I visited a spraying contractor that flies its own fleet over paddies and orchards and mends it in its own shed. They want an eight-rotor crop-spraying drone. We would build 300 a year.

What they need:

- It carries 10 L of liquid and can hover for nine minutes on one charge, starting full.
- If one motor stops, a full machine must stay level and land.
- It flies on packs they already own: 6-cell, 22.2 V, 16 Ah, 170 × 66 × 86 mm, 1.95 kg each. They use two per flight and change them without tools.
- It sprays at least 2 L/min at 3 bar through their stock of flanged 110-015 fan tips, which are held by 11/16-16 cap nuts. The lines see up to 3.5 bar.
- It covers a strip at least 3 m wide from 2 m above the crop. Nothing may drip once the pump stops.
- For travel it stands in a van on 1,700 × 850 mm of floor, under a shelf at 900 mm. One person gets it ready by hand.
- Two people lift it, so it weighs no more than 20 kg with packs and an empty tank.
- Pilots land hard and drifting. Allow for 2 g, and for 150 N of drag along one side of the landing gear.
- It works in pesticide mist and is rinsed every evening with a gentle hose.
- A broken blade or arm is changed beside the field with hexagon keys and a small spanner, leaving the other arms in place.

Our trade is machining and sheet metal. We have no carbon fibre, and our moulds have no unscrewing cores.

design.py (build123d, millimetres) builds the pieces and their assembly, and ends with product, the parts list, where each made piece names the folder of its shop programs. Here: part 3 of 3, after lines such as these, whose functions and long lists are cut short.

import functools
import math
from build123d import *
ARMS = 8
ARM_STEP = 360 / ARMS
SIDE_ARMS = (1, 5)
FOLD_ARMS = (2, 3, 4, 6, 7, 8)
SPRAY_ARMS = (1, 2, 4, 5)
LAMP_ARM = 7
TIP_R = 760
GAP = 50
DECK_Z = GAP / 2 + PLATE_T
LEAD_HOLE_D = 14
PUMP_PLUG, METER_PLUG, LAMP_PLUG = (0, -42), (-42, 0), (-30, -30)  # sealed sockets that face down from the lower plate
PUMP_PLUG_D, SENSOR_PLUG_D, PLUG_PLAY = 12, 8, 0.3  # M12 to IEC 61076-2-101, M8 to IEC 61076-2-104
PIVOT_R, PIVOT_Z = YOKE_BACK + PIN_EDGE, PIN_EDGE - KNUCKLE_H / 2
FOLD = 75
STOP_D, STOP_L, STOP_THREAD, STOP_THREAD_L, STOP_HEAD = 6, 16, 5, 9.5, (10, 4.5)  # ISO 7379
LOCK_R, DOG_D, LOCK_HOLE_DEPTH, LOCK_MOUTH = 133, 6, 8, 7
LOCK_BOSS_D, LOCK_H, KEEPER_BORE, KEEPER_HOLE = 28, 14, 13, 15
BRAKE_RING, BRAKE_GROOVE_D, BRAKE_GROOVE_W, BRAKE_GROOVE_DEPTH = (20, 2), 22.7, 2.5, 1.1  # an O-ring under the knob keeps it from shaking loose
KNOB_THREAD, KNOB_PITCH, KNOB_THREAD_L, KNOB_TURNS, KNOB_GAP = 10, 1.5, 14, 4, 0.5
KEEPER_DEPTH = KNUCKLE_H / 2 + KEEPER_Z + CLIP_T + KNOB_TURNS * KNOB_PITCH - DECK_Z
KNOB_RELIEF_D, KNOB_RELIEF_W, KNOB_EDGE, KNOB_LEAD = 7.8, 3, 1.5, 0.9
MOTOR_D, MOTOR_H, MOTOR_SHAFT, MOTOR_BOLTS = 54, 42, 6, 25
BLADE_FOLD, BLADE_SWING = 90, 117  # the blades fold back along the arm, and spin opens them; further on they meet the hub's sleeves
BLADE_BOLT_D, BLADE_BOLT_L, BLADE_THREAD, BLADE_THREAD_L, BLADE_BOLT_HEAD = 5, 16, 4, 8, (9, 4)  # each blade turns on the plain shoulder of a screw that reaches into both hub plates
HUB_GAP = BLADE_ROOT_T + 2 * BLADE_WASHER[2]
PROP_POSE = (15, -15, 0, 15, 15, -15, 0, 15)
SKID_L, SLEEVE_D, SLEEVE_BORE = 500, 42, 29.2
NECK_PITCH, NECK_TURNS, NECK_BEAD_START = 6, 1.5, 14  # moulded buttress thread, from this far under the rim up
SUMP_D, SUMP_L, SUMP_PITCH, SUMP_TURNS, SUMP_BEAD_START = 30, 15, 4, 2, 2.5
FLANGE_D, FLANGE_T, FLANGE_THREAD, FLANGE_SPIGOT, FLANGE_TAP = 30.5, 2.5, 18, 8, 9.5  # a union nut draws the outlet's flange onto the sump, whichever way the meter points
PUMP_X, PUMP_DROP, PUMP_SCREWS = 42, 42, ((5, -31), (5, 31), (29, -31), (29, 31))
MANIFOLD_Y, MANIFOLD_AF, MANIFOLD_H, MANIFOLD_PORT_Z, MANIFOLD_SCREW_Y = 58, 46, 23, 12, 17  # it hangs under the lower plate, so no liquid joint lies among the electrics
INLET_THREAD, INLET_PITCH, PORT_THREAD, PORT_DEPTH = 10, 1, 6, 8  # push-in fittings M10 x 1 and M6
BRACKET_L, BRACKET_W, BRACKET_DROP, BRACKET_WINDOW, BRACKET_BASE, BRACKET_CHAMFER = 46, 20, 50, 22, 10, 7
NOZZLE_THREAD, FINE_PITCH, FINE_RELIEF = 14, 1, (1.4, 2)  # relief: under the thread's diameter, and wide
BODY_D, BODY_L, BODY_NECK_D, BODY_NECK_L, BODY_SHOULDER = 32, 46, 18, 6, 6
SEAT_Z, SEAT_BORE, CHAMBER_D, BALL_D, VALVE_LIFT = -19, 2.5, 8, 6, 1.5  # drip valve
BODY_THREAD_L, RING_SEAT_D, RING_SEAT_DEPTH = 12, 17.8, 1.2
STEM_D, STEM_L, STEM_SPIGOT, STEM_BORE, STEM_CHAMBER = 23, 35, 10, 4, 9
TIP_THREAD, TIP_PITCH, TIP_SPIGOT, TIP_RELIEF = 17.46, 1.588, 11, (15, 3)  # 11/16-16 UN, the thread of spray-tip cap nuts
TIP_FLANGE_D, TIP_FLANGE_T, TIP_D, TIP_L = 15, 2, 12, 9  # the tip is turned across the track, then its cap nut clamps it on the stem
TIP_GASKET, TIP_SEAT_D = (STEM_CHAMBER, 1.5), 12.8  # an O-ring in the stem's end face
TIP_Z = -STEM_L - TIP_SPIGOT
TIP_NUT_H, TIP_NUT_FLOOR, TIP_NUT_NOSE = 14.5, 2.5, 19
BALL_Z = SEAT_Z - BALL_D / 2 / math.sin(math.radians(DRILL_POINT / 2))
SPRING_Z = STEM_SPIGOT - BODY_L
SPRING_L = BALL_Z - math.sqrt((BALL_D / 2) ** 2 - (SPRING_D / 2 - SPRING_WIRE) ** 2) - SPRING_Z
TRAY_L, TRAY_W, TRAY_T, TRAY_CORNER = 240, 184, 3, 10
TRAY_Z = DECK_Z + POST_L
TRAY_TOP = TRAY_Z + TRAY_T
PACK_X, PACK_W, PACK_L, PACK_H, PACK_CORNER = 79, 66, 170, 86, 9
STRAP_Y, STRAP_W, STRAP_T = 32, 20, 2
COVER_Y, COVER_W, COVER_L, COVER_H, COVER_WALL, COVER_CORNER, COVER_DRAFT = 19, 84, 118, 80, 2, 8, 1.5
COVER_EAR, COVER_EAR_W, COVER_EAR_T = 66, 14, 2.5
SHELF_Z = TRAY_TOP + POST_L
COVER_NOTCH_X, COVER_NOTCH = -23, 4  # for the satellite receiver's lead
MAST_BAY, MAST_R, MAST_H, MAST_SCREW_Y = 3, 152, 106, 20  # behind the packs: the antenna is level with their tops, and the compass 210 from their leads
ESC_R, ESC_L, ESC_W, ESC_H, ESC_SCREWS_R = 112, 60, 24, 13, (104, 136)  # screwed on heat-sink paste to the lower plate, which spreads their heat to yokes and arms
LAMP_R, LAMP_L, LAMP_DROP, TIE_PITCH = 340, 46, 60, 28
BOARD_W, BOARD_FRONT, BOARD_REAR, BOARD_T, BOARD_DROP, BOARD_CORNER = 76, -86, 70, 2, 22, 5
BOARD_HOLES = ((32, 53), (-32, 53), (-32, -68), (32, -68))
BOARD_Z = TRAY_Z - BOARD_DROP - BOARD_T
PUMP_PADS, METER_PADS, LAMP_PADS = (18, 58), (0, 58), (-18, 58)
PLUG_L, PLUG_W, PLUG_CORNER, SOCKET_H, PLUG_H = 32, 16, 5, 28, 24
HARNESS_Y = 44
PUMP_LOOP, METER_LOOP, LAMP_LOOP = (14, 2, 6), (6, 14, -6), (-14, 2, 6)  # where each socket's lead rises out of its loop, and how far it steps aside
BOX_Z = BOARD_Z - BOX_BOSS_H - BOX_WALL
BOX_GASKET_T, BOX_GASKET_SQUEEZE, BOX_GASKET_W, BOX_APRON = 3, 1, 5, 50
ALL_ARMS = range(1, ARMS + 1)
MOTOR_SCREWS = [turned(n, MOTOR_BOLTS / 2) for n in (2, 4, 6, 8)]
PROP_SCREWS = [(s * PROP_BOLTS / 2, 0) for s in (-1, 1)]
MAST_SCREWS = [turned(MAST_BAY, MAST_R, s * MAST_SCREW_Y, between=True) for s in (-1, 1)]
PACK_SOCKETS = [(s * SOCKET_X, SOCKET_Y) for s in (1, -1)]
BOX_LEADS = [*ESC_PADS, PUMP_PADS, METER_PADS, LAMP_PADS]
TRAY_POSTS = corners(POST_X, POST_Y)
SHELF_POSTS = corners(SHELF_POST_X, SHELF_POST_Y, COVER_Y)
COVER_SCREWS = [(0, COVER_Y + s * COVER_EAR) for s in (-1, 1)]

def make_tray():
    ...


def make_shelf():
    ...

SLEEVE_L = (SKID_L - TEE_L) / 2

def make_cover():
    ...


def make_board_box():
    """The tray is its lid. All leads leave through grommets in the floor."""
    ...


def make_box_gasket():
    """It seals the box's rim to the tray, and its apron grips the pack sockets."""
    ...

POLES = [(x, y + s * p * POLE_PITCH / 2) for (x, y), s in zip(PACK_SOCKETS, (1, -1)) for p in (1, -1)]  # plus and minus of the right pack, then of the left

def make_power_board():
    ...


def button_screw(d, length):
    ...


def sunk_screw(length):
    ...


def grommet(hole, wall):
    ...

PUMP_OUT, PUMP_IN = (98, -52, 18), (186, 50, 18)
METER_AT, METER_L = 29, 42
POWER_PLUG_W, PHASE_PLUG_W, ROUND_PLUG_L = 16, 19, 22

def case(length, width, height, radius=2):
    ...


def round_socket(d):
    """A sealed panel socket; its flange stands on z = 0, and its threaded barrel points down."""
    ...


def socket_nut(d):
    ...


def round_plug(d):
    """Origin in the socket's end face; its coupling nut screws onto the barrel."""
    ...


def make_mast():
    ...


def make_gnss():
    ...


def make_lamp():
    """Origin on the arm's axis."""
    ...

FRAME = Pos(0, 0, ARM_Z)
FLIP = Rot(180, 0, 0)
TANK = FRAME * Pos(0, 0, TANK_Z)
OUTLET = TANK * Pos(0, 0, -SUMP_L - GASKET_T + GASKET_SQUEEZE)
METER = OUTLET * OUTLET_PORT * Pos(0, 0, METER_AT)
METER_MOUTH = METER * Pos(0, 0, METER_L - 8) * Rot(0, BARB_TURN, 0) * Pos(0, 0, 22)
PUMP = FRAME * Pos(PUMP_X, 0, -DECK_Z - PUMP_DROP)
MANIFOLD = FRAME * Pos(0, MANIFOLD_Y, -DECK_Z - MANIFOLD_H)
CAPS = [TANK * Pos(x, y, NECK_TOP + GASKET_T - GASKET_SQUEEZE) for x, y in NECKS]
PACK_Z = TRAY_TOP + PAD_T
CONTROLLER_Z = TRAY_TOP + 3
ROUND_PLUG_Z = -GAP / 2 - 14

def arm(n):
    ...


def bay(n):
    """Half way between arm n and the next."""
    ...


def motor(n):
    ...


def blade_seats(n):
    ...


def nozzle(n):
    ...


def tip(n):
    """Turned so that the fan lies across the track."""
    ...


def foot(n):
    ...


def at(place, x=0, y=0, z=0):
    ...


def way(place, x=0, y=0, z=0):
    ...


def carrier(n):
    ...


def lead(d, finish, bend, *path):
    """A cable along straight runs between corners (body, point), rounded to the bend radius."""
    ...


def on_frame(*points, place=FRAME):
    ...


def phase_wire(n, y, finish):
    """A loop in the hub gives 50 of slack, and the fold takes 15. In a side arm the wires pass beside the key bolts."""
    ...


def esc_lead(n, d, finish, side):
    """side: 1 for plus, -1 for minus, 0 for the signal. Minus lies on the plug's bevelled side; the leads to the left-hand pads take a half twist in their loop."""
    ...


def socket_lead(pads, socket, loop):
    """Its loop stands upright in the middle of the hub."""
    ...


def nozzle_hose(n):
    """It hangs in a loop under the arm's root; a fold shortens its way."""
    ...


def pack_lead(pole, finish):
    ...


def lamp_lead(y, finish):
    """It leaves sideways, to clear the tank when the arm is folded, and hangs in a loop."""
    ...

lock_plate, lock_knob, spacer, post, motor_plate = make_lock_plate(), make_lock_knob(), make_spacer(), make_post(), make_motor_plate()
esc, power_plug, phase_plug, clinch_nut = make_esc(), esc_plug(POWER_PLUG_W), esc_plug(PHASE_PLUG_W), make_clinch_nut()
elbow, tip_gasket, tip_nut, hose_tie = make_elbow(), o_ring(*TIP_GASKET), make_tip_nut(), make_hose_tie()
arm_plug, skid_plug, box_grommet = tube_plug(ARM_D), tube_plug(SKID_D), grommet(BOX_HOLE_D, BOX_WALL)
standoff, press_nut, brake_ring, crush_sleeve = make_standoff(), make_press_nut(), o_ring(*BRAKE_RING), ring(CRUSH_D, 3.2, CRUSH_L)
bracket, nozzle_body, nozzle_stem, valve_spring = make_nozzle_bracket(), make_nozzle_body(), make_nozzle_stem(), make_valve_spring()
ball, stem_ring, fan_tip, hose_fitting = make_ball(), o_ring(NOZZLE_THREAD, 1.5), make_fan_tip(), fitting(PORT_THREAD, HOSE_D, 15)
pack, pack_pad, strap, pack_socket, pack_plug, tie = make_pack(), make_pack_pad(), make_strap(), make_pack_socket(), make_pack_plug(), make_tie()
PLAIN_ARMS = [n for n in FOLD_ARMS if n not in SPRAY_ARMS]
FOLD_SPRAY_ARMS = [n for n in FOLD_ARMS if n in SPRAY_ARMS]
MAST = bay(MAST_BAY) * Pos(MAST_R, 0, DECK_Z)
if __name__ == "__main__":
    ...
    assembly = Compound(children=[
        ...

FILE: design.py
        *[nozzle(n) * Pos(0, 0, -BODY_L) * nozzle_stem for n in SPRAY_ARMS],  # Nozzle stem
        *[tip(n) * Pos(0, 0, RING_SEAT_DEPTH / 2) * tip_gasket for n in SPRAY_ARMS],  # Tip gasket
        *[tip(n) * fan_tip for n in SPRAY_ARMS],  # Fan tip
        *[tip(n) * Pos(0, 0, -TIP_FLANGE_T) * tip_nut for n in SPRAY_ARMS],  # Tip nut
        FRAME * Pos(0, 0, BOARD_Z) * make_power_board(),  # Power board-1
        *[FRAME * Pos(x, y, BOARD_Z + BOARD_T) * standoff for x, y in BOARD_HOLES],  # Board standoff
        *[FRAME * Pos(x, y, TRAY_TOP) * button_screw(3, 10) for x, y in BOARD_HOLES],  # Board screw
        FRAME * Pos(0, 0, BOX_Z) * make_board_box(),  # Board box-1
        FRAME * Pos(0, 0, TRAY_Z - BOX_GASKET_T) * make_box_gasket(),  # Box gasket-1
        *[FRAME * Pos(x, y, BOX_Z) * box_grommet for x, y in BOX_LEADS],  # Box grommet
        *[FRAME * Pos(x, y, BOX_Z) * FLIP * button_screw(3, 16) for x, y in BOARD_HOLES],  # Box screw
        FRAME * Pos(0, HARNESS_Y, TRAY_Z) * grommet(LEAD_HOLE_D, TRAY_T),  # Plate grommet-1
        FRAME * Pos(*PUMP_PLUG, -GAP / 2) * round_socket(PUMP_PLUG_D),  # Pump socket-1
        FRAME * Pos(*METER_PLUG, -GAP / 2) * round_socket(SENSOR_PLUG_D),  # Meter socket-1
        FRAME * Pos(*LAMP_PLUG, -GAP / 2) * round_socket(SENSOR_PLUG_D),  # Lamp socket-1
        FRAME * Pos(*PUMP_PLUG, -DECK_Z) * socket_nut(PUMP_PLUG_D),  # Large socket nut-1
        *[FRAME * Pos(x, y, -DECK_Z) * socket_nut(SENSOR_PLUG_D) for x, y in (METER_PLUG, LAMP_PLUG)],  # Small socket nut
        FRAME * Pos(*PUMP_PLUG, ROUND_PLUG_Z) * round_plug(PUMP_PLUG_D),  # Pump plug-1
        FRAME * Pos(*METER_PLUG, ROUND_PLUG_Z) * round_plug(SENSOR_PLUG_D),  # Meter plug-1
        FRAME * Pos(*LAMP_PLUG, ROUND_PLUG_Z) * round_plug(SENSOR_PLUG_D),  # Lamp plug-1
        *[FRAME * Pos(x, y, BOARD_Z + BOARD_T) * Rot(0, 0, 90) * pack_socket for x, y in PACK_SOCKETS],  # Pack socket
        *[FRAME * Pos(x, y, BOARD_Z + BOARD_T + SOCKET_H) * Rot(0, 0, 90) * pack_plug for x, y in PACK_SOCKETS],  # Pack plug
        *[FRAME * Pos(x, y, DECK_Z) * post for x, y in TRAY_POSTS],  # Post
        *[FRAME * Pos(x, y, TRAY_TOP) * post for x, y in SHELF_POSTS],  # Post
        *[FRAME * Pos(x, y, GAP / 2) * FLIP * button_screw(3, 8) for x, y in TRAY_POSTS],  # Post screw
        *[FRAME * Pos(x, y, TRAY_Z) * FLIP * button_screw(3, 8) for x, y in SHELF_POSTS],  # Post screw
        *[FRAME * Pos(x, y, SHELF_Z + TRAY_T) * button_screw(3, 8) for x, y in SHELF_POSTS],  # Post screw
        FRAME * Pos(0, 0, TRAY_Z) * make_tray(),  # Tray-1
        *[FRAME * Pos(x, y, TRAY_TOP - 0.04) * sunk_screw(10) for x, y in TRAY_POSTS],  # Tray screw
        FRAME * Pos(0, COVER_Y, SHELF_Z) * make_shelf(),  # Shelf-1
        FRAME * Pos(0, 0, TRAY_TOP) * case(36, 50, CONTROLLER_Z - TRAY_TOP),  # Damping pad-1
        FRAME * Pos(0, 0, CONTROLLER_Z) * case(40, 54, 16, 4),  # Flight controller-1
        FRAME * Pos(0, 64, TRAY_TOP) * case(40, 18, 11),  # Radio receiver-1
        MAST * make_mast(),  # Receiver mast-1
        *[FRAME * Pos(x, y, DECK_Z + 3) * button_screw(3, 8) for x, y in MAST_SCREWS],  # Mast screw
        *[FRAME * Pos(x, y, GAP / 2) * FLIP * clinch_nut for x, y in MAST_SCREWS],  # Mast nut
        MAST * Pos(0, 0, MAST_H) * make_gnss(),  # Satellite receiver-1
        FRAME * Pos(0, 44, SHELF_Z + TRAY_T) * case(42, 30, 13),  # Data link-1
        FRAME * Pos(0, COVER_Y, TRAY_TOP) * make_cover(),  # Cover-1
        *[FRAME * Pos(x, y, TRAY_TOP + COVER_EAR_T) * button_screw(3, 8) for x, y in COVER_SCREWS],  # Cover screw
        *[FRAME * Pos(x, y, TRAY_Z) * FLIP * press_nut for x, y in COVER_SCREWS],  # Cover nut
        *[FRAME * Pos(s * PACK_X, 0, TRAY_TOP) * pack_pad for s in (1, -1)],  # Pack pad
        *[FRAME * Pos(s * PACK_X, 0, PACK_Z) * pack for s in (1, -1)],  # Pack
        *[FRAME * Pos(s * PACK_X, y, TRAY_Z) * strap for s in (1, -1) for y in (-STRAP_Y, STRAP_Y)],  # Strap
        arm(LAMP_ARM) * Pos(LAMP_R, 0, 0) * make_lamp(),  # Status lamp-1
        *[arm(LAMP_ARM) * Pos(LAMP_R + s * TIE_PITCH / 2, 0, 0) * tie for s in (-1, 1)],  # Cable tie
    ])

    def copies(name, count, first=1):
        return [f"{name}-{k}" for k in range(first, first + count)]

    def of(name, n, arms=ALL_ARMS, each=1, after=0):
        """The copies of a piece that belong to arm n, where each of these arms has as many."""
        return copies(name, each, after + each * list(arms).index(n) + 1)

    def one(name, n, arms=ALL_ARMS):
        return of(name, n, arms)[0]

    def tube(n):
        return one("Side tube", n, SIDE_ARMS) if n in SIDE_ARMS else one("Spray tube", n, FOLD_SPRAY_ARMS) if n in SPRAY_ARMS else one("Arm tube", n, PLAIN_ARMS)

    def blades(n):
        return of("Blade CCW", n, ALL_ARMS[::2], 2) if n % 2 else of("Blade CW", n, ALL_ARMS[1::2], 2)

    def parked(n):
        """Joint values with the hub across the arm and both blades folded back along it."""
        across = 90 + ARM_STEP * (n - 1) - PROP_POSE[n - 1]
        return {f"rotor {n}": (across if n % 2 else -across) % 360, f"blade {n}a": BLADE_FOLD, f"blade {n}b": -BLADE_FOLD}

    def at_root(name, n, each=2):
        return of(name, n, SIDE_ARMS, each, each * ARMS)

    def arm_copies(n):
        names = [tube(n), *[one(p, n) for p in ("Arm plug", "Arm grommet", "Mount pin", "Motor plate", "Motor base", "Motor stator")],
                 *[c for p in ("Motor bearing", "Clamp saddle", "Clamp cap") for c in of(p, n, each=2)], *[c for p in ("Clamp screw", "Saddle screw", "Motor screw") for c in of(p, n, each=4)],
                 *[one(p, n, FOLD_ARMS) for p in ("Knuckle", "Cross bolt", "Cross nut", "Blade strap")], *[c for p in ("Stop screw", "Friction washer", "Disc springs") for c in of(p, n, FOLD_ARMS, 2)]]
        if n in SPRAY_ARMS:
            names += [one(p, n, SPRAY_ARMS) for p in ("Nozzle bracket", "Nozzle body", "Valve spring", "O-ring", "Nozzle stem", "Tip gasket", "Fan tip", "Tip nut", "Hose elbow")]
            names += [c for p in ("Bracket sleeve", "Bracket screw", "Hose tie") for c in of(p, n, SPRAY_ARMS, 2)]
        return names + (["Status lamp-1", *copies("Cable tie", 2)] if n == LAMP_ARM else [])

    ABOVE, BELOW = [0, 0, 1], [0, 0, -1]

    def put(names, side=ABOVE, travel=30):
        return {"put": [names] if isinstance(names, str) else names, "from": side, "travel": travel}

    def nozzle_steps(n):
        stack = [put(one(p, n, SPRAY_ARMS), BELOW) for p in ("Valve ball", "Valve spring", "O-ring", "Nozzle stem", "Tip gasket", "Fan tip", "Tip nut")]
        return [{"group": f"nozzle {n}", "steps": [{"put": of("Nozzle body", n, SPRAY_ARMS)}, *stack, put(one("Nozzle bracket", n, SPRAY_ARMS)), put(one("Hose elbow", n, SPRAY_ARMS))]},
                put(f"@nozzle {n}", BELOW), put(of("Bracket sleeve", n, SPRAY_ARMS, 2), travel=45), put(of("Bracket screw", n, SPRAY_ARMS, 2), travel=55)]

    def arm_group(n):
        out, left, right = way(arm(n), x=1), way(arm(n), y=1), way(arm(n), y=-1)
        unit = [one(p, n) for p in ("Motor base", "Motor stator", "Motor bell", "Motor cap")] + of("Motor bearing", n, each=2)
        steps = [{"put": [tube(n)]}, put(one("Arm grommet", n), travel=10)]
        if n in FOLD_ARMS:
            part = {p: one(p, n, FOLD_ARMS) for p in ("Knuckle", "Cross bolt", "Cross nut", "Yoke", "Fold pin")}
            steps += [put(part["Knuckle"], way(arm(n), x=-1), 55), put(part["Cross bolt"], right, 55), put(part["Cross nut"], left, 10),
                      put(part["Yoke"], way(arm(n), x=-1), 45), put(part["Fold pin"], right, 75), put(of("E-clip", n, FOLD_ARMS, 2), way(arm(n), x=-1), 20),
                      *[put(c, side, 30) for p in ("Friction washer", "Disc springs", "Stop screw") for c, side in zip(of(p, n, FOLD_ARMS, 2), (right, left))],
                      {"put": of("Blade strap", n, FOLD_ARMS), "in_place": "tied"}]
        steps += [put(of("Clamp saddle", n, each=2)), put(one("Mount pin", n), travel=12), put(of("Clamp cap", n, each=2), BELOW), put(of("Clamp screw", n, each=4), BELOW, 40),
                  {"group": f"motor {n}", "steps": [{"put": unit}, put(one("Motor plate", n), BELOW), put(of("Motor screw", n, each=4), BELOW, 12)]},
                  put(f"@motor {n}"), put(of("Saddle screw", n, each=4))]
        steps += (nozzle_steps(n) if n in SPRAY_ARMS else []) + [put(one("Arm plug", n), out, 15)]
        if n == LAMP_ARM:
            steps += [put("Status lamp-1", BELOW), {"put": copies("Cable tie", 2), "in_place": "tied"}]
        return {"group": f"arm {n}", "steps": steps}

    def propeller_steps(n):
        plates, washers = of("Hub plate", n, each=2), of("Blade washer", n, each=4)
        steps = [{"put": plates[:1]}, put(of("Blade bolt", n, each=2), BELOW), put(washers[::2]), put(blades(n)), put(washers[1::2]), put(of("Hub sleeve", n, each=2)), put(plates[1]), put(of("Blade nut", n, each=2))]
        return [{"group": f"propeller {n}", "steps": steps}, put(f"@propeller {n}"), put(of("Prop screw", n, each=2))]

    def lock_steps(n):
        plate, seal, knob, clip = (one(p, n, FOLD_ARMS) for p in ("Lock plate", "Knob ring", "Lock knob", "Knob clip"))
        return [{"group": f"lock {n}", "steps": [{"put": [plate]}, put(seal), put(knob), put(clip, way(arm(n), x=-1), 25)]}, put(f"@lock {n}")]

    def leg_steps(n):
        down, front, back = way(foot(n), z=-1), way(foot(n), y=-1), way(foot(n), y=1)
        sleeves, plugs = of("Skid sleeve", n, SIDE_ARMS, 2), of("Skid plug", n, SIDE_ARMS, 2)
        steps = [{"put": of("Leg socket", n, SIDE_ARMS)}, put(of("Strut", n, SIDE_ARMS), down, 60), put(of("Skid tee", n, SIDE_ARMS), down, 55),
                 put(of("Strut bolt", n, SIDE_ARMS, 2), front, 55), put(of("Strut nut", n, SIDE_ARMS, 2), back, 15), put(of("Skid", n, SIDE_ARMS), front, SKID_L),
                 put(of("Skid pin", n, SIDE_ARMS), way(foot(n), x=1), 45),
                 put(sleeves[0], front, SLEEVE_L + 5), put(sleeves[1], back, SLEEVE_L + 5), put(plugs[0], front, 15), put(plugs[1], back, 15)]
        return [{"group": f"leg {n}", "steps": steps}, put(f"@leg {n}", BELOW), put(of("Leg cap", n, SIDE_ARMS)), put(of("Leg bolt", n, SIDE_ARMS, 2), travel=60), put(of("Leg cap screw", n, SIDE_ARMS, 4))]

    def thread(d, pitch, start, end, male=False):
        return {"male": male, "d": d, "pitch": pitch, "from": list(start), "to": list(end)}

    def made(name, material, finish, **more):
        return {name: {"folder": name.lower().replace(" ", "_"), "material": material, "finish": finish, **more}}

    def bought(name, what, finish=None, grams=None, **more):
        return {name: {"bought": what, **({"finish": finish} if finish else {}), **({"grams": grams} if grams else {}), **more}}

    def fitting_thread(d, pitch):
        return [thread(d, pitch, (0, 0, 0), (0, 0, -6), True)]

    def round_pair(name, d, what):
        """A sealed socket and its plug."""
        size = f"M{d} x 1, {what}, IP67"
        return {**bought(f"{name} socket", f"panel socket {size}", "chrome", d - 3, material="brass C360", threads=[thread(d, 1, (0, 0, 0), (0, 0, -14), True)]),
                **bought(f"{name} plug", f"cable plug {size}", BLACK, d - 3, threads=[thread(d, 1, (0, 0, 7), (0, 0, 0))])}

    ALLOY, LAMINATE, ACETAL = "aluminium 6061-T6", "phenolic laminate", "acetal (POM)"
    BLACK, CARBON, BRIGHT, STEEL = "black plastic", "#23242c anodised", "aluminium", "stainless steel"
    MOTOR = "brushless outer-rotor motor 5014, 24N28P, 180 rpm/V, 44.4 V, 35 A, 1500 W, with rubber-sealed bearings 686-2RS"
    PUMP_UNIT = "diaphragm pump with brushless motor and controller, 44.4 V 60 W, 5 L/min, 0.35 MPa, IP67"
    PLUG = "anti-spark plug pair QS8-S, 2 poles, 110 A, 300 A peak"
    HOSE, RED, DARK = "#e9e2c0 plastic", "red rubber", "black rubber"
    TURNS = [0, 360 * KNOB_TURNS]
    ROTORS = [f"rotor {n}" for n in ALL_ARMS]
    PARKED = {name: value for n in FOLD_ARMS for name, value in parked(n).items()}
    VALVES = [f"valve {n}" for n in SPRAY_ARMS]

    pieces = {
        **made("Lower plate", ALLOY, CARBON), **made("Upper plate", ALLOY, CARBON), **made("Tray", LAMINATE, BLACK), **made("Shelf", LAMINATE, BLACK), **made("Motor plate", ALLOY, CARBON),
        **made("Spacer", ALLOY, CARBON), **made("Post", ALLOY, CARBON),
        **made("Arm tube", ALLOY, CARBON), **made("Spray tube", ALLOY, CARBON), **made("Side tube", ALLOY, CARBON), **made("Strut", ALLOY, CARBON), **made("Skid", ALLOY, CARBON),
        **made("Clamp saddle", ALLOY, BRIGHT), **made("Clamp cap", ALLOY, BRIGHT), **made("Yoke", ALLOY, BRIGHT), **made("Knuckle", ALLOY, CARBON), **made("Fold pin", "stainless steel 303", STEEL),
        **made("Lock plate", ALLOY, BRIGHT, threads=[thread(KNOB_THREAD, KNOB_PITCH, (0, 0, KEEPER_DEPTH), (0, 0, LOCK_H))]),
        **made("Lock knob", ALLOY, BRIGHT, threads=[thread(KNOB_THREAD, KNOB_PITCH, (0, 0, -KNOB_RELIEF_W), (0, 0, -KNOB_THREAD_L), True)]),
        **made("Blade CCW", "PA6-GF30", "#3a3d42 plastic"), **made("Blade CW", "PA6-GF30", "#3a3d42 plastic"), **made("Hub plate", ALLOY, BRIGHT),
        **made("Leg socket", ALLOY, CARBON), **made("Leg cap", ALLOY, CARBON), **made("Skid tee", ALLOY, BRIGHT), **made("Skid sleeve", "foam", "#454c58 rubber"),
        **made("Tank", "HDPE", "#f3ebe6 plastic"),
        **made("Hanger", "aluminium 5052-H32", "white paint"),
        **made("Filler cap", "PP", "#f5c73a plastic"),
        **made("Cap gasket", "rubber EPDM", DARK), **made("Sump gasket", "rubber EPDM", DARK), **made("Pack pad", "rubber EPDM", DARK),
        **made("Outlet", ACETAL, "#262c3c plastic", threads=[thread(FLANGE_THREAD, FINE_PITCH, (0, 0, -FLANGE_T), (0, 0, -FLANGE_T - FLANGE_TAP))]),
        **made("Outlet flange", ACETAL, "#262c3c plastic", threads=[thread(FLANGE_THREAD, FINE_PITCH, (0, 0, -FLANGE_T - FINE_RELIEF[1]), (0, 0, -FLANGE_T - FLANGE_SPIGOT), True)]),
        **made("Outlet nut", ACETAL, "#262c3c plastic"), **made("Manifold", ACETAL, BLACK), **made("Board box", "ASA", "#1e222c plastic"), **made("Box gasket", "foam", DARK),
        **made("Nozzle bracket", ACETAL, BLACK, threads=[thread(NOZZLE_THREAD, FINE_PITCH, (0, 0, -BRACKET_DROP), (0, 0, BRACKET_BASE - BRACKET_DROP))]),
        **made("Nozzle body", ACETAL, BLACK, threads=[thread(NOZZLE_THREAD, FINE_PITCH, (0, 0, BRACKET_BASE), (0, 0, FINE_RELIEF[1]), True), thread(NOZZLE_THREAD, FINE_PITCH, (0, 0, -BODY_L), (0, 0, BODY_THREAD_L - BODY_L))]),
        **made("Nozzle stem", ACETAL, "#f07d28 plastic", threads=[thread(NOZZLE_THREAD, FINE_PITCH, (0, 0, STEM_SPIGOT), (0, 0, FINE_RELIEF[1]), True),
                                                                   thread(TIP_THREAD, TIP_PITCH, (0, 0, -STEM_L - TIP_RELIEF[1]), (0, 0, -STEM_L - TIP_SPIGOT), True)]),
        **made("Valve spring", "stainless steel 304", STEEL), **made("Cover", "ASA", "#1e222c plastic"), **made("Power board", "FR4", "green"),
        **bought("Motor base", MOTOR, BRIGHT, 32, threads=[thread(3, 0.5, (x, y, 0), (x, y, 7)) for x, y in MOTOR_SCREWS]),
        **bought("Motor stator", MOTOR, "copper", 105), **bought("Motor bearing", MOTOR, STEEL, 3), **bought("Motor bell", MOTOR, "black paint", 58),
        **bought("Motor cap", MOTOR, BRIGHT, 30, threads=[thread(3, 0.5, (x, y, MOTOR_H), (x, y, 32)) for x, y in PROP_SCREWS]),
        **bought("Speed controller", "brushless speed controller 12S, 40 A, 60 A peak, current limited, potted in an aluminium case", "#30333a paint", 42,
                 threads=[thread(3, 0.5, (x - ESC_R, 0, 0), (x - ESC_R, 0, 8)) for x in ESC_SCREWS_R]),
        **bought("Power plug", "keyed plug XT60i, 2 poles and a signal pin, 30 A, 60 A peak", "#e8b81e plastic", 4), **bought("Phase plug", "keyed plug MR60, 3 poles, 30 A, 60 A peak", "#e8b81e plastic", 4),
        **round_pair("Pump", PUMP_PLUG_D, "3 poles, 60 V 4 A"), **round_pair("Meter", SENSOR_PLUG_D, "3 poles"), **round_pair("Lamp", SENSOR_PLUG_D, "4 poles"),
        **{name: {"bought": f"panel nut M{d} x 1", "finish": "chrome", "material": "brass C360", "threads": [thread(d, 1, (0, 0, 0), (0, 0, -3))]}
           for name, d in (("Large socket nut", PUMP_PLUG_D), ("Small socket nut", SENSOR_PLUG_D))},
        **bought("Pump motor", PUMP_UNIT, "black paint", 190),
        **bought("Pump head", PUMP_UNIT, "#e8641e plastic", 110), **bought("Pump rotor", PUMP_UNIT, STEEL, 75), **bought("Pump switch", PUMP_UNIT, BLACK, 15),
        **bought("Flow meter", "turbine flow meter with Hall sensor, 0.5 to 6 L/min, 5 V, M10 x 1 ports", BLACK, 35, material=ACETAL,
                 threads=[thread(INLET_THREAD, INLET_PITCH, (0, 0, 0), (0, 0, PORT_DEPTH + 1)), thread(INLET_THREAD, INLET_PITCH, at(METER.inverse() * METER_MOUTH), at(METER.inverse() * METER_MOUTH, z=-PORT_DEPTH - 1))]),
        **bought("Nipple", "brass hexagon nipple M10 x 1, 45 long", "brass", 22, material="brass C360",
                 threads=[thread(INLET_THREAD, INLET_PITCH, (0, 0, a), (0, 0, b), True) for a, b in ((0, -PORT_DEPTH), (METER_AT, METER_AT + PORT_DEPTH))]),
        **bought("Suction fitting", "push-in fitting 10 mm, M10 x 1, with captive seal", "brass", 14, material="brass C360", threads=fitting_thread(INLET_THREAD, INLET_PITCH)),
        **bought("Inlet fitting", "push-in fitting 8 mm, M10 x 1, with captive seal", "chrome", 11, material="brass C360", threads=fitting_thread(INLET_THREAD, INLET_PITCH)),
        **bought("Hose fitting", "push-in fitting 6 mm, M6, with captive seal", "chrome", 5, material="brass C360", threads=fitting_thread(PORT_THREAD, 1)),
        **bought("Strainer", "thimble strainer 15 x 40, 50 mesh", "blue plastic", 3, material="PP"),
        **bought("Hose elbow", "push-in swivel elbow 6 mm, M6, with captive seal", BLACK, 6, material="brass C360", threads=fitting_thread(PORT_THREAD, 1)),
        **bought("Fan tip", "flanged flat-fan spray tip 110-015", STEEL, 6, material="stainless steel 316"), **bought("Tip gasket", "ORING {}x{}".format(*TIP_GASKET), DARK, material="rubber FKM"),
        **bought("Tip nut", "spray-tip cap nut 11/16-16", "#f07d28 plastic", 3, material="PP", threads=[thread(TIP_THREAD, TIP_PITCH, (0, 0, TIP_NUT_H - TIP_NUT_FLOOR), (0, 0, TIP_FLANGE_T / 2))]),
        **bought("Hose tie", "cable tie 3.6 x 200", BLACK, 1, material="PA6", flexible=True), **bought("Blade strap", "hook-and-loop strap 12 x 400", "#23242c rubber", 2, material="fabric"),
        **bought("Stop screw", "shoulder screw 6 x 16, M5, to ISO 7379", STEEL, material="stainless steel 304", threads=[thread(STOP_THREAD, 0.8, (0, 0, 0), (0, 0, -STOP_THREAD_L), True)]),
        **bought("Friction washer", "nylon washer 6.4 x 18 x 2", BLACK, material="PA6"),
        **bought("Disc springs", "seven disc springs 15 x 6.2 x 0.7, 1.1 high, to DIN 2093, in series", STEEL, 5.7, material="stainless spring steel 301"),
        **bought("Blade bolt", "shoulder screw 5 x 16, M4, in the form of ISO 7379", STEEL, material="stainless steel 304", threads=[thread(BLADE_THREAD, 0.7, (0, 0, 0), (0, 0, -BLADE_THREAD_L), True)]),
        **bought("Blade washer", "PTFE washer 5.2 x 12 x 0.5", "white plastic", material="PTFE"), **bought("Hub sleeve", "spacer sleeve 3.2 x 6 x 11", BRIGHT, material=ALLOY),
        **bought("Skid pin", "spring pin 4 x 36 to ISO 8752", STEEL, material="stainless steel 304"),
        **bought("Receiver mast", "antenna mast for a satellite receiver, carbon rod with aluminium foot and platform", "#23242c anodised", 18),
        **bought("Box grommet", "rubber grommet 14 x 11 for 2 mm", DARK, 1, material="rubber"),
        **bought("Valve ball", f"BALL {BALL_D}", STEEL, material="stainless steel 316"), **bought("O-ring", f"ORING {NOZZLE_THREAD}x1.5", DARK, material="rubber FKM"),
        **bought("Knob ring", "ORING {}x{}".format(*BRAKE_RING), DARK, material="rubber FKM"),
        **bought("Arm plug", "tube insert for 40 x 1", BLACK, 6, material="LDPE"), **bought("Skid plug", "tube insert for 30 x 1", BLACK, 4, material="LDPE"),
        **bought("Arm grommet", "rubber grommet 14 x 11 for 1 mm", DARK, 1, material="rubber"), **bought("Plate grommet", "rubber grommet 14 x 11 for 3 mm", DARK, 1, material="rubber"),
        **bought("Pack", "lithium polymer pack 6S 22.2 V 16 Ah 25C, with balance lead, charge protection and thermistor", "#262a38 plastic", 1950),
        **bought("Strap", "hook-and-loop battery strap 20 x 400", "#161c1c rubber", 9, material="fabric"),
        **bought("Pack socket", PLUG, BLACK, 16), **bought("Pack plug", PLUG, "#5a2226 plastic", 18),
        **bought("Flight controller", "agricultural flight controller with inertial sensors and barometer, 5 V 2 W", "#30333a paint", 55),
        **bought("Damping pad", "adhesive damping foam pad 36 x 50 x 3", DARK, 1, material="foam"),
        **bought("Satellite receiver", "satellite receiver with compass, 5 V 0.4 W", BLACK, 32), **bought("Data link", "data link radio 2.4 GHz, 5 V 1 W", "#30333a paint", 25),
        **bought("Radio receiver", "radio control receiver 2.4 GHz, 5 V 0.3 W", BLACK, 10), **bought("Status lamp", "status lamp module, 5 V 1 W", "#33344a plastic", 35),
        **bought("Cable tie", "cable tie 4.8 x 250", "white plastic", 2, material="PA6", flexible=True),
        **bought("Board standoff", "hexagon standoff M3 x 22, tapped through", BRIGHT, material=ALLOY, threads=[thread(3, 0.5, (0, 0, 0), (0, 0, BOARD_DROP))]),
        **bought("Cover nut", "broaching nut M3 for laminates, knurled shank, hole 4.2", STEEL, 0.3, material="stainless steel 303", threads=[thread(3, 0.5, (0, 0, -1.5), (0, 0, 1.5))]),
        **bought("Bracket sleeve", "spacer sleeve 3.2 x 5 x 40", BRIGHT, material=ALLOY), **bought("Tank sleeve", "spacer sleeve 5.3 x 8 x 26", BRIGHT, material=ALLOY),
        **bought("Tank washer", "large washer 5.3 x 15 x 1.2 to ISO 7093", STEEL, material="stainless steel 304"),
        **{name: {"bought": size, "finish": STEEL, "material": "stainless steel 304"} for size, names in {
            "ISO7380 M3x8": ["Motor screw", "Pump screw", "Spacer screw", "Post screw", "Cover screw", "Controller screw", "Mast screw"], "ISO7380 M3x10": ["Yoke screw", "Saddle screw", "Board screw"],
            "ISO7380 M3x16": ["Lock plate screw", "Box screw"], "ISO7380 M3x25": ["Prop screw"], "ISO4762 M3x30": ["Manifold screw"], "ISO4762 M3x50": ["Bracket screw"], "ISO4762 M3x35": ["Clamp screw"],
            "ISO10642 M3x10": ["Tray screw"], "ISO7380 M4x12": ["Hanger bolt"], "ISO4762 M4x16": ["Leg cap screw"], "ISO4762 M4x50": ["Cross bolt", "Strut bolt"],
            "ISO4762 M4x55": ["Leg bolt"], "ISO4762 M4x65": ["Root bolt"], "ISO4762 M5x40": ["Tank bolt"], "CLINCH M3": ["Pump nut", "Manifold nut", "Mast nut"],
            "ISO10511 M4": ["Cross nut", "Strut nut", "Hanger nut", "Root nut", "Blade nut"], "ISO7040 M5": ["Tank nut"],
            "ISO2338 4x8": ["Mount pin"], "DIN6799 5": ["E-clip"], "DIN6799 6": ["Knob clip"]}.items() for name in names}}

    bodies = {
        "frame": ["Lower plate-1"],
        **{f"arm {n}": arm_copies(n) for n in FOLD_ARMS},
        **{f"rotor {n}": [one("Motor bell", n), one("Motor cap", n), *of("Blade washer", n, each=4),
                          *[c for p in ("Hub plate", "Hub sleeve", "Blade bolt", "Blade nut", "Prop screw") for c in of(p, n, each=2)]] for n in ALL_ARMS},
        **{f"blade {n}{k}": [c] for n in ALL_ARMS for k, c in zip("ab", blades(n))},
        **{f"knob {n}": of("Lock knob", n, FOLD_ARMS) + of("Knob clip", n, FOLD_ARMS) for n in FOLD_ARMS},
        **{f"ball {n}": of("Valve ball", n, SPRAY_ARMS) for n in SPRAY_ARMS},
        **{f"cap {k}": [f"Filler cap-{k}", f"Cap gasket-{k}"] for k in (1, 2)},
        "pump rotor": ["Pump rotor-1"]}

    # Screws that end in metal go in with medium threadlocker, and the threads of the nipple and the outlet's flange with sealing tape
    joins = [
        *[[c, tube(n), "clamp"] for n in ALL_ARMS for p in ("Clamp saddle", "Clamp cap") for c in of(p, n, each=2)],
        *[[c, tube(n), "clamp"] for n in SIDE_ARMS for c in at_root("Clamp saddle", n) + at_root("Clamp cap", n) + of("Leg socket", n, SIDE_ARMS) + of("Leg cap", n, SIDE_ARMS)],
        *[[tube(n), one("Knuckle", n, FOLD_ARMS), "glue"] for n in FOLD_ARMS],
        *[[one("Knob ring", n, FOLD_ARMS), one("Lock plate", n, FOLD_ARMS), "press"] for n in FOLD_ARMS],
        *[[one("Arm plug", n), tube(n), "press"] for n in ALL_ARMS],
        *[[one("Arm grommet", n), tube(n), "snap"] for n in ALL_ARMS],
        ["Plate grommet-1", "Tray-1", "snap"], *[[c, "Board box-1", "snap"] for c in copies("Box grommet", len(BOX_LEADS))],  # filled with silicone round the leads
        ["Box gasket-1", "Tray-1", "glue"],
        *[[one("Mount pin", n), of("Clamp saddle", n, each=2)[0], "glue"] for n in ALL_ARMS],  # retaining compound
        *[[one("Skid pin", n, SIDE_ARMS), one("Skid tee", n, SIDE_ARMS), "press"] for n in SIDE_ARMS],
        *[[one("Blade strap", n, FOLD_ARMS), tube(n), "tie"] for n in FOLD_ARMS],
        *[[c, tube(n), "tie"] for n in SPRAY_ARMS for c in of("Hose tie", n, SPRAY_ARMS, 2)],
        *[[one(p, n), one("Speed controller", n), "press"] for n in ALL_ARMS for p in ("Power plug", "Phase plug")],  # held by their sprung contacts and pulled by hand
        *[[one(a, n, SIDE_ARMS), one(b, n, SIDE_ARMS), "glue"] for n in SIDE_ARMS for a, b in (("Strut", "Leg socket"), ("Strut", "Skid tee"), ("Skid", "Skid tee"))],
        *[[c, one("Skid", n, SIDE_ARMS), "press"] for n in SIDE_ARMS for p in ("Skid sleeve", "Skid plug") for c in of(p, n, SIDE_ARMS, 2)],
        *[[f"Cap gasket-{k}", f"Filler cap-{k}", "press"] for k in (1, 2)],
        *[[c, "Lower plate-1", "press"] for c in copies("Pump nut", 4) + copies("Manifold nut", 2)], *[[c, "Upper plate-1", "press"] for c in copies("Mast nut", 2)],
        *[[c, "Tray-1", "press"] for c in copies("Cover nut", 2)],
        ["Strainer-1", "Outlet flange-1", "press"],
        *[[f"Pack socket-{k}", "Power board-1", "solder"] for k in (1, 2)],
        *[[f"Pack plug-{k}", f"Pack socket-{k}", "press"] for k in (1, 2)],  # held by its sprung contacts and pulled by hand
        ["Damping pad-1", "Tray-1", "glue"], ["Flight controller-1", "Damping pad-1", "glue"], ["Radio receiver-1", "Tray-1", "glue"],  # peelable tape, here and below
        ["Satellite receiver-1", "Receiver mast-1", "glue"], ["Data link-1", "Shelf-1", "glue"],
        *[[f"Pack pad-{k}", "Tray-1", "glue"] for k in (1, 2)],
        *[[c, other, "tie"] for k in (1, 2) for c in copies("Strap", 2, 2 * k - 1) for other in (f"Pack-{k}", "Tray-1")],  # hook and loop, opened to change a pack
        *[[c, other, "tie"] for c in copies("Cable tie", 2) for other in ("Status lamp-1", tube(LAMP_ARM))]]

    joints = [
        *[{"name": f"lock {n}", "type": "screw", "on": "frame", "moves": f"knob {n}", "at": at(arm(n), LOCK_R, 0, DECK_Z), "axis": ABOVE, "pitch": KNOB_PITCH, "range": TURNS}
          for n in FOLD_ARMS],
        *[{"name": f"fold {n}", "type": "hinge", "on": "frame", "moves": f"arm {n}", "at": at(arm(n), PIVOT_R, 0, PIVOT_Z), "axis": way(arm(n), y=1), "range": [0, FOLD],
           "after": {**parked(n), f"lock {n}": TURNS[1]}, "holds_by": [one("Lock knob", n, FOLD_ARMS), one("Knuckle", n, FOLD_ARMS)]} for n in FOLD_ARMS],
        *[{"name": f"rotor {n}", "type": "hinge", "on": carrier(n), "moves": f"rotor {n}", "at": at(motor(n), z=MOTOR_H / 2), "axis": ABOVE if n % 2 else BELOW} for n in ALL_ARMS],
        *[{"name": f"blade {n}{k}", "type": "hinge", "on": f"rotor {n}", "moves": f"blade {n}{k}", "at": at(seat, z=HUB_GAP / 2), "axis": ABOVE, "range": [-BLADE_SWING, BLADE_SWING], "holds_by": [washer, c]}
          for n in ALL_ARMS for k, seat, c, washer in zip("ab", blade_seats(n), blades(n), of("Blade washer", n, each=4)[::2])],  # each nut is set so that its blade holds its own weight
        {"name": "pump", "type": "hinge", "on": "frame", "moves": "pump rotor", "at": at(PUMP, 40), "axis": [1, 0, 0]},
        *[{"name": f"valve {n}", "type": "slide", "on": carrier(n), "moves": f"ball {n}", "at": at(nozzle(n), z=BALL_Z), "axis": BELOW, "range": [0, VALVE_LIFT], "holds_by": "load"}
          for n in SPRAY_ARMS],  # the liquid lifts the ball against its spring, and no stop ends the lift
        *[{"name": f"cap {k}", "type": "screw", "on": "frame", "moves": f"cap {k}", "at": at(place), "axis": ABOVE, "pitch": NECK_PITCH, "range": [0, 3 * 360], "comes_out": True} for k, place in enumerate(CAPS, 1)]]

    order = [
        {"put": ["Lower plate-1"]}, put(copies("Pump nut", 4) + copies("Manifold nut", 2), travel=10),
        put(copies("Speed controller", ARMS)), put(copies("Controller screw", 2 * ARMS), BELOW, 15),
        put(copies("Hanger", 4), BELOW), put(copies("Hanger bolt", 4)), put(copies("Hanger nut", 4), BELOW, 10),
        put(copies("Spacer", ARMS)), put(copies("Spacer screw", ARMS, ARMS + 1), BELOW, 15),
        *[step for n in FOLD_ARMS for step in (arm_group(n), put(f"@arm {n}", travel=60), put(of("Yoke screw", n, FOLD_ARMS, 4), BELOW, 15))],
        *[step for n in SIDE_ARMS for step in (put(at_root("Clamp cap", n)), arm_group(n), put(f"@arm {n}", travel=60), put(at_root("Clamp saddle", n)), put(at_root("Clamp screw", n, 4), BELOW, 40))],
        {"group": "upper deck", "steps": [{"put": ["Upper plate-1"]}, put(copies("Mast nut", 2), BELOW, 10), put(copies("Post", 4)), put(copies("Post screw", 4), BELOW, 15)]},
        put("@upper deck"), put(copies("Root bolt", 4), travel=70), put(copies("Root nut", 4), BELOW, 15), put(copies("Spacer screw", ARMS)), put(copies("Saddle screw", 8, 4 * ARMS + 1)),
        *[step for n in FOLD_ARMS for step in lock_steps(n)], put(copies("Lock plate screw", 24)),
        *[put(one("Phase plug", n), way(bay(n), x=-1), 10) for n in ALL_ARMS],
        put(["Pump motor-1", "Pump head-1", "Pump rotor-1", "Pump switch-1"], BELOW), put(copies("Pump screw", 4), BELOW, 15),
        {"group": "manifold", "steps": [{"put": ["Manifold-1"]}, put("Inlet fitting-1", BELOW, 10), *[put(one("Hose fitting", n, SPRAY_ARMS), way(arm(n), x=1), 10) for n in SPRAY_ARMS]]},
        put("@manifold", BELOW), put(copies("Manifold screw", 2), BELOW, 35),
        *[step for n in SIDE_ARMS for step in leg_steps(n)], {"put": copies("Hose tie", 8), "in_place": "tied"},
        {"group": "tank", "steps": [
            {"put": ["Tank-1"]},
            {"group": "outlet", "steps": [{"put": ["Outlet-1"]}, put("Outlet nut-1"), put("Outlet flange-1"), put("Sump gasket-1"), put("Strainer-1")]},
            {**put("@outlet", BELOW, 60), "lead": SUMP_PITCH, "at": at(OUTLET)},
            put("Nipple-1", way(METER, z=1), 12), put("Flow meter-1", way(METER, z=1), 12), put("Suction fitting-1", way(METER_MOUTH, z=1), 8),
            *[step for k in (1, 2) for step in ({"group": f"cap {k}", "steps": [{"put": [f"Filler cap-{k}"]}, put(f"Cap gasket-{k}", BELOW)]}, {**put(f"@cap {k}"), "lead": NECK_PITCH, "at": at(CAPS[k - 1])})]]},
        put("@tank", BELOW, 60), put(copies("Tank sleeve", 4), BELOW), put(copies("Tank washer", 4), BELOW, 10), put(copies("Tank bolt", 4), BELOW, 50), put(copies("Tank nut", 4), travel=12),
        {"group": "tray", "steps": [
            {"put": ["Tray-1"]}, put("Plate grommet-1", travel=10), put(copies("Cover nut", 2), BELOW, 10), put("Box gasket-1", BELOW), put(copies("Board standoff", 4), BELOW), put(copies("Board screw", 4)),
            put("Damping pad-1"), put("Flight controller-1"), put("Radio receiver-1"), put(copies("Post", 4, 5)), put(copies("Post screw", 4, 5), BELOW, 15),
            {"group": "board", "steps": [{"put": ["Power board-1"]}, put(copies("Pack socket", 2))]}, put("@board", BELOW, 35),
            {"group": "box", "steps": [{"put": ["Board box-1"]}, put(copies("Box grommet", len(BOX_LEADS)), BELOW, 10)]}, put("@box", BELOW, 35), put(copies("Box screw", 4), BELOW, 20),
            put("Shelf-1"), put(copies("Post screw", 4, 9)), put("Data link-1"), put("Cover-1", travel=85), put(copies("Cover screw", 2))]},
        *[{"put": of("Power plug", n), "path": [way(bay(n), x=-30), [0, 0, 100]]} for n in ALL_ARMS],  # plugs and sockets hang on the board's leads, and go in while the tray is held over the hub
        put(["Pump socket-1", "Meter socket-1", "Lamp socket-1"]), {"put": ["Large socket nut-1", *copies("Small socket nut", 2)], "path": [[0, 0, -55], [0, -TIP_R, 0]]},
        put("@tray", travel=40), put(copies("Tray screw", 4)),
        {"put": ["Pump plug-1", "Meter plug-1", "Lamp plug-1"], "path": [[0, 0, -40], [0, -TIP_R, 0]]},
        put("Receiver mast-1"), put(copies("Mast screw", 2), travel=12), put("Satellite receiver-1"),
        *[step for n in ALL_ARMS for step in propeller_steps(n)],
        put(copies("Pack pad", 2)), put(copies("Pack", 2)), {"put": copies("Strap", 4), "in_place": "tied"}, put(copies("Pack plug", 2))]

    # Rails: 44.4 V from two 6S packs in series (400 A), linked on the power board: 92 A in hover, 280 A for seconds at full throttle on charged packs, 8 AWG leads and QS8 plugs.
    #        44.4 V, 2 A through a 3 A fuse to the pump. 5 V, 0.8 A to the flight controller and its radios alone, from a converter behind a 1 A fuse.
    #        5 V, 0.3 A to the lamp and the flow meter, from a second converter behind a fuse of its own.
    # Each rotor: board pads, 14 AWG pair and a signal lead, keyed plug, its 40 A speed controller, keyed plug, three 16 AWG phase wires through the arm, in a braided sleeve at the fold.
    #        No brake; position is sensed from the windings.
    # Pump (controller built in), flow meter and status lamp: a sealed socket each under the lower plate, no two alike.
    # Flight controller: a 16-way harness from a keyed, latched header on the board; the three radios plug into it.
    #        One way of the harness carries the packs' voltage, and at 42 V the controller lands the machine.
    # Stop: the flight controller disarms all drives on a radio command or a lost link; pulling either pack plug breaks the supply.
    #        No fuse or cut-out lies in the rotors' supply, since it would drop the aircraft; each speed controller limits its own current.
    cables = [
        *[phase_wire(n, y, DARK) for n in ALL_ARMS for y in (-3.1, 0, 3.1)],
        *[esc_lead(n, *wire) for n in ALL_ARMS for wire in ((3.4, RED, 1), (3.4, DARK, -1), (1.6, "white rubber", 0))],
        *[pack_lead(pole, finish) for pole, finish in zip(POLES, (RED, DARK, RED, DARK))],
        socket_lead(PUMP_PADS, PUMP_PLUG, PUMP_LOOP), socket_lead(METER_PADS, METER_PLUG, METER_LOOP), socket_lead(LAMP_PADS, LAMP_PLUG, LAMP_LOOP),
        lamp_lead(-1.3, DARK), lamp_lead(1.3, RED),
        lead(4, "grey rubber", 12, *on_frame((0, HARNESS_Y, BOARD_Z + BOARD_T), (0, HARNESS_Y, CONTROLLER_Z + 12), (0, 27, CONTROLLER_Z + 12))),
        lead(2, DARK, 8, *on_frame((14, 55, TRAY_TOP + 7), (14, 27, TRAY_TOP + 7))),
        lead(3, DARK, 9, *on_frame((-24, 0, MAST_H + 5), (-35, 0, MAST_H + 5), (-35, 0, MAST_H - 16), (-4, 0, MAST_H - 34), (-4, 0, TRAY_TOP + 1.8 - DECK_Z), place=MAST),
             *on_frame((COVER_NOTCH_X, 100, TRAY_TOP + 1.8), (COVER_NOTCH_X, 48, TRAY_TOP + 1.8), (-15, 36, CONTROLLER_Z + 6), (-15, 27, CONTROLLER_Z + 6))),
        lead(2, DARK, 8, *on_frame((-21, 40, SHELF_Z + 8), (-33, 40, SHELF_Z + 8), (-33, 20, CONTROLLER_Z + 8), (-20, 20, CONTROLLER_Z + 8))),
        lead(4, DARK, 12, *on_frame((*PUMP_PLUG, ROUND_PLUG_Z - ROUND_PLUG_L), (*PUMP_PLUG, -92), (12, -8, -92), (12, -8, -62), (PUMP_X, -8, -62))),
        lead(3, DARK, 20, *on_frame((*METER_PLUG, ROUND_PLUG_Z - ROUND_PLUG_L), (*METER_PLUG, -120), (-107, 20, -152), (-107, 112, -152), (-107, 112, -280), (-75, 72, -380), (-65, 50, -435)),
             ("frame", at(METER, 0, 14, METER_L / 2))),
        # Hoses: sump to pump, clear of arm 4 when it folds (pulled off the pump and lowered, it drains the tank); pump to manifold; manifold to each nozzle
        lead(10, HOSE, 33, ("frame", at(METER_MOUTH, z=8)), ("frame", at(METER_MOUTH, z=38)),
             *on_frame((-128, 85, -345), (-98, 118, -275), (-96, 116, -140), (-96, 50, -140), (275, 50, -135), (275, 50, -DECK_Z - PUMP_DROP + PUMP_IN[2])), ("frame", at(PUMP, *PUMP_IN))),
        lead(8, HOSE, 26, ("frame", at(PUMP, *PUMP_OUT)), *on_frame((112, -52, -52), (104, -80, -96), (90, -124, -128), (35, -136, -136), (0, -105, -125), (0, MANIFOLD_Y, -115)), ("frame", at(MANIFOLD, z=-8))),
        *[nozzle_hose(n) for n in SPRAY_ARMS]]

    product = {
        "name": "Eight-rotor crop sprayer, 10 L",
        "yearly": 300,
        "balances": True,
        "pieces": pieces,
        "bodies": bodies,
        "joins": joins,
        "joints": joints,
        "stops": [
            *[{"joint": f"fold {n}", "at": end, "between": [other, one("Yoke", n, FOLD_ARMS)]} for n in FOLD_ARMS
              for end, other in ((0, one("Knuckle", n, FOLD_ARMS)), (FOLD, of("Stop screw", n, FOLD_ARMS, 2)[0]))],
            *[{"joint": f"lock {n}", "at": end, "between": [one(a, n, FOLD_ARMS), one(b, n, FOLD_ARMS)]} for n in FOLD_ARMS
              for end, a, b in ((0, "Lock knob", "Knuckle"), (TURNS[1], "Knob clip", "Lock plate"))],
            *[{"joint": f"valve {n}", "at": 0, "between": [one("Valve ball", n, SPRAY_ARMS), one("Nozzle body", n, SPRAY_ARMS)]} for n in SPRAY_ARMS]],
        "springs": [{"copy": one("Valve spring", n, SPRAY_ARMS), "from": [carrier(n), at(nozzle(n), z=SPRING_Z)], "to": [f"ball {n}", at(nozzle(n), z=SPRING_Z + SPRING_L)]} for n in SPRAY_ARMS],
        "drives": [
            *[{"joint": f"rotor {n}", "by": [one("Motor stator", n), one("Motor bell", n)], "rated": 0.9, "peak": 1.6, "speed": 42000, "brake": False} for n in ALL_ARMS],
            {"joint": "pump", "by": ["Pump motor-1", "Pump rotor-1"], "rated": 0.15, "peak": 0.3, "speed": 18000, "brake": False}],
        "tools": [{"on": "Tank-1", "at": at(TANK, z=150), "payload_kg": 10}],  # 10 L in a tank of 14, which breathes through its caps and lies on the pump's suction side
        "carries": [{"on": ["Tank-1"], "newtons": 98}],
        "cables": cables,
        "order": order,
        "show": [
            {"move": {name: 720 for name in ROTORS}, "seconds": 0.8},
            {"move": {**{name: 3600 for name in ROTORS}, "pump": 1440, **{name: VALVE_LIFT for name in VALVES}}, "seconds": 2.4, "steady": True},
            {"move": {**{name: 3960 + PARKED.get(name, 0) for name in ROTORS}, **{name: 0 for name in VALVES}}, "seconds": 0.7},
            {"move": {**{name: value for name, value in PARKED.items() if name not in ROTORS}, **{f"lock {n}": TURNS[1] for n in FOLD_ARMS}}, "seconds": 0.8},
            {"move": {f"fold {n}": FOLD for n in FOLD_ARMS}, "seconds": 1},
            {"move": {f"fold {n}": 0 for n in FOLD_ARMS}, "seconds": 0.8},
            {"move": {**{name: 0 for name in PARKED if name not in ROTORS}, **{f"lock {n}": 0 for n in FOLD_ARMS}}, "seconds": 0.6}],
        "spec": {"grams": 15000,
                 "volts": 44.4, "watts": 4200, "run_hours": 0.15,
                 "loads": [*[{"on": one("Motor plate", n), "newtons": 65, "way": ABOVE, "at": at(motor(n))} for n in (1, 2)],  # full thrust, on a fixed and on a folding arm
                           {"on": "Skid tee-1", "newtons": 150, "way": [0, 1, 0], "at": at(foot(1))},  # drag on one skid in a drifting landing at 2 g
                           {"in": "Manifold-1", "bar": 3.5}],
                 "flows": [{"of": "water", "bar": 3, "in": at(nozzle(n), z=BRACKET_BASE), "out": at(nozzle(n), z=TIP_Z + 4 - BODY_L),
                            "open": {f"valve {n}": VALVE_LIFT}, "shut": {f"valve {n}": 0}, "bore": 0.8} for n in SPRAY_ARMS]},
    }
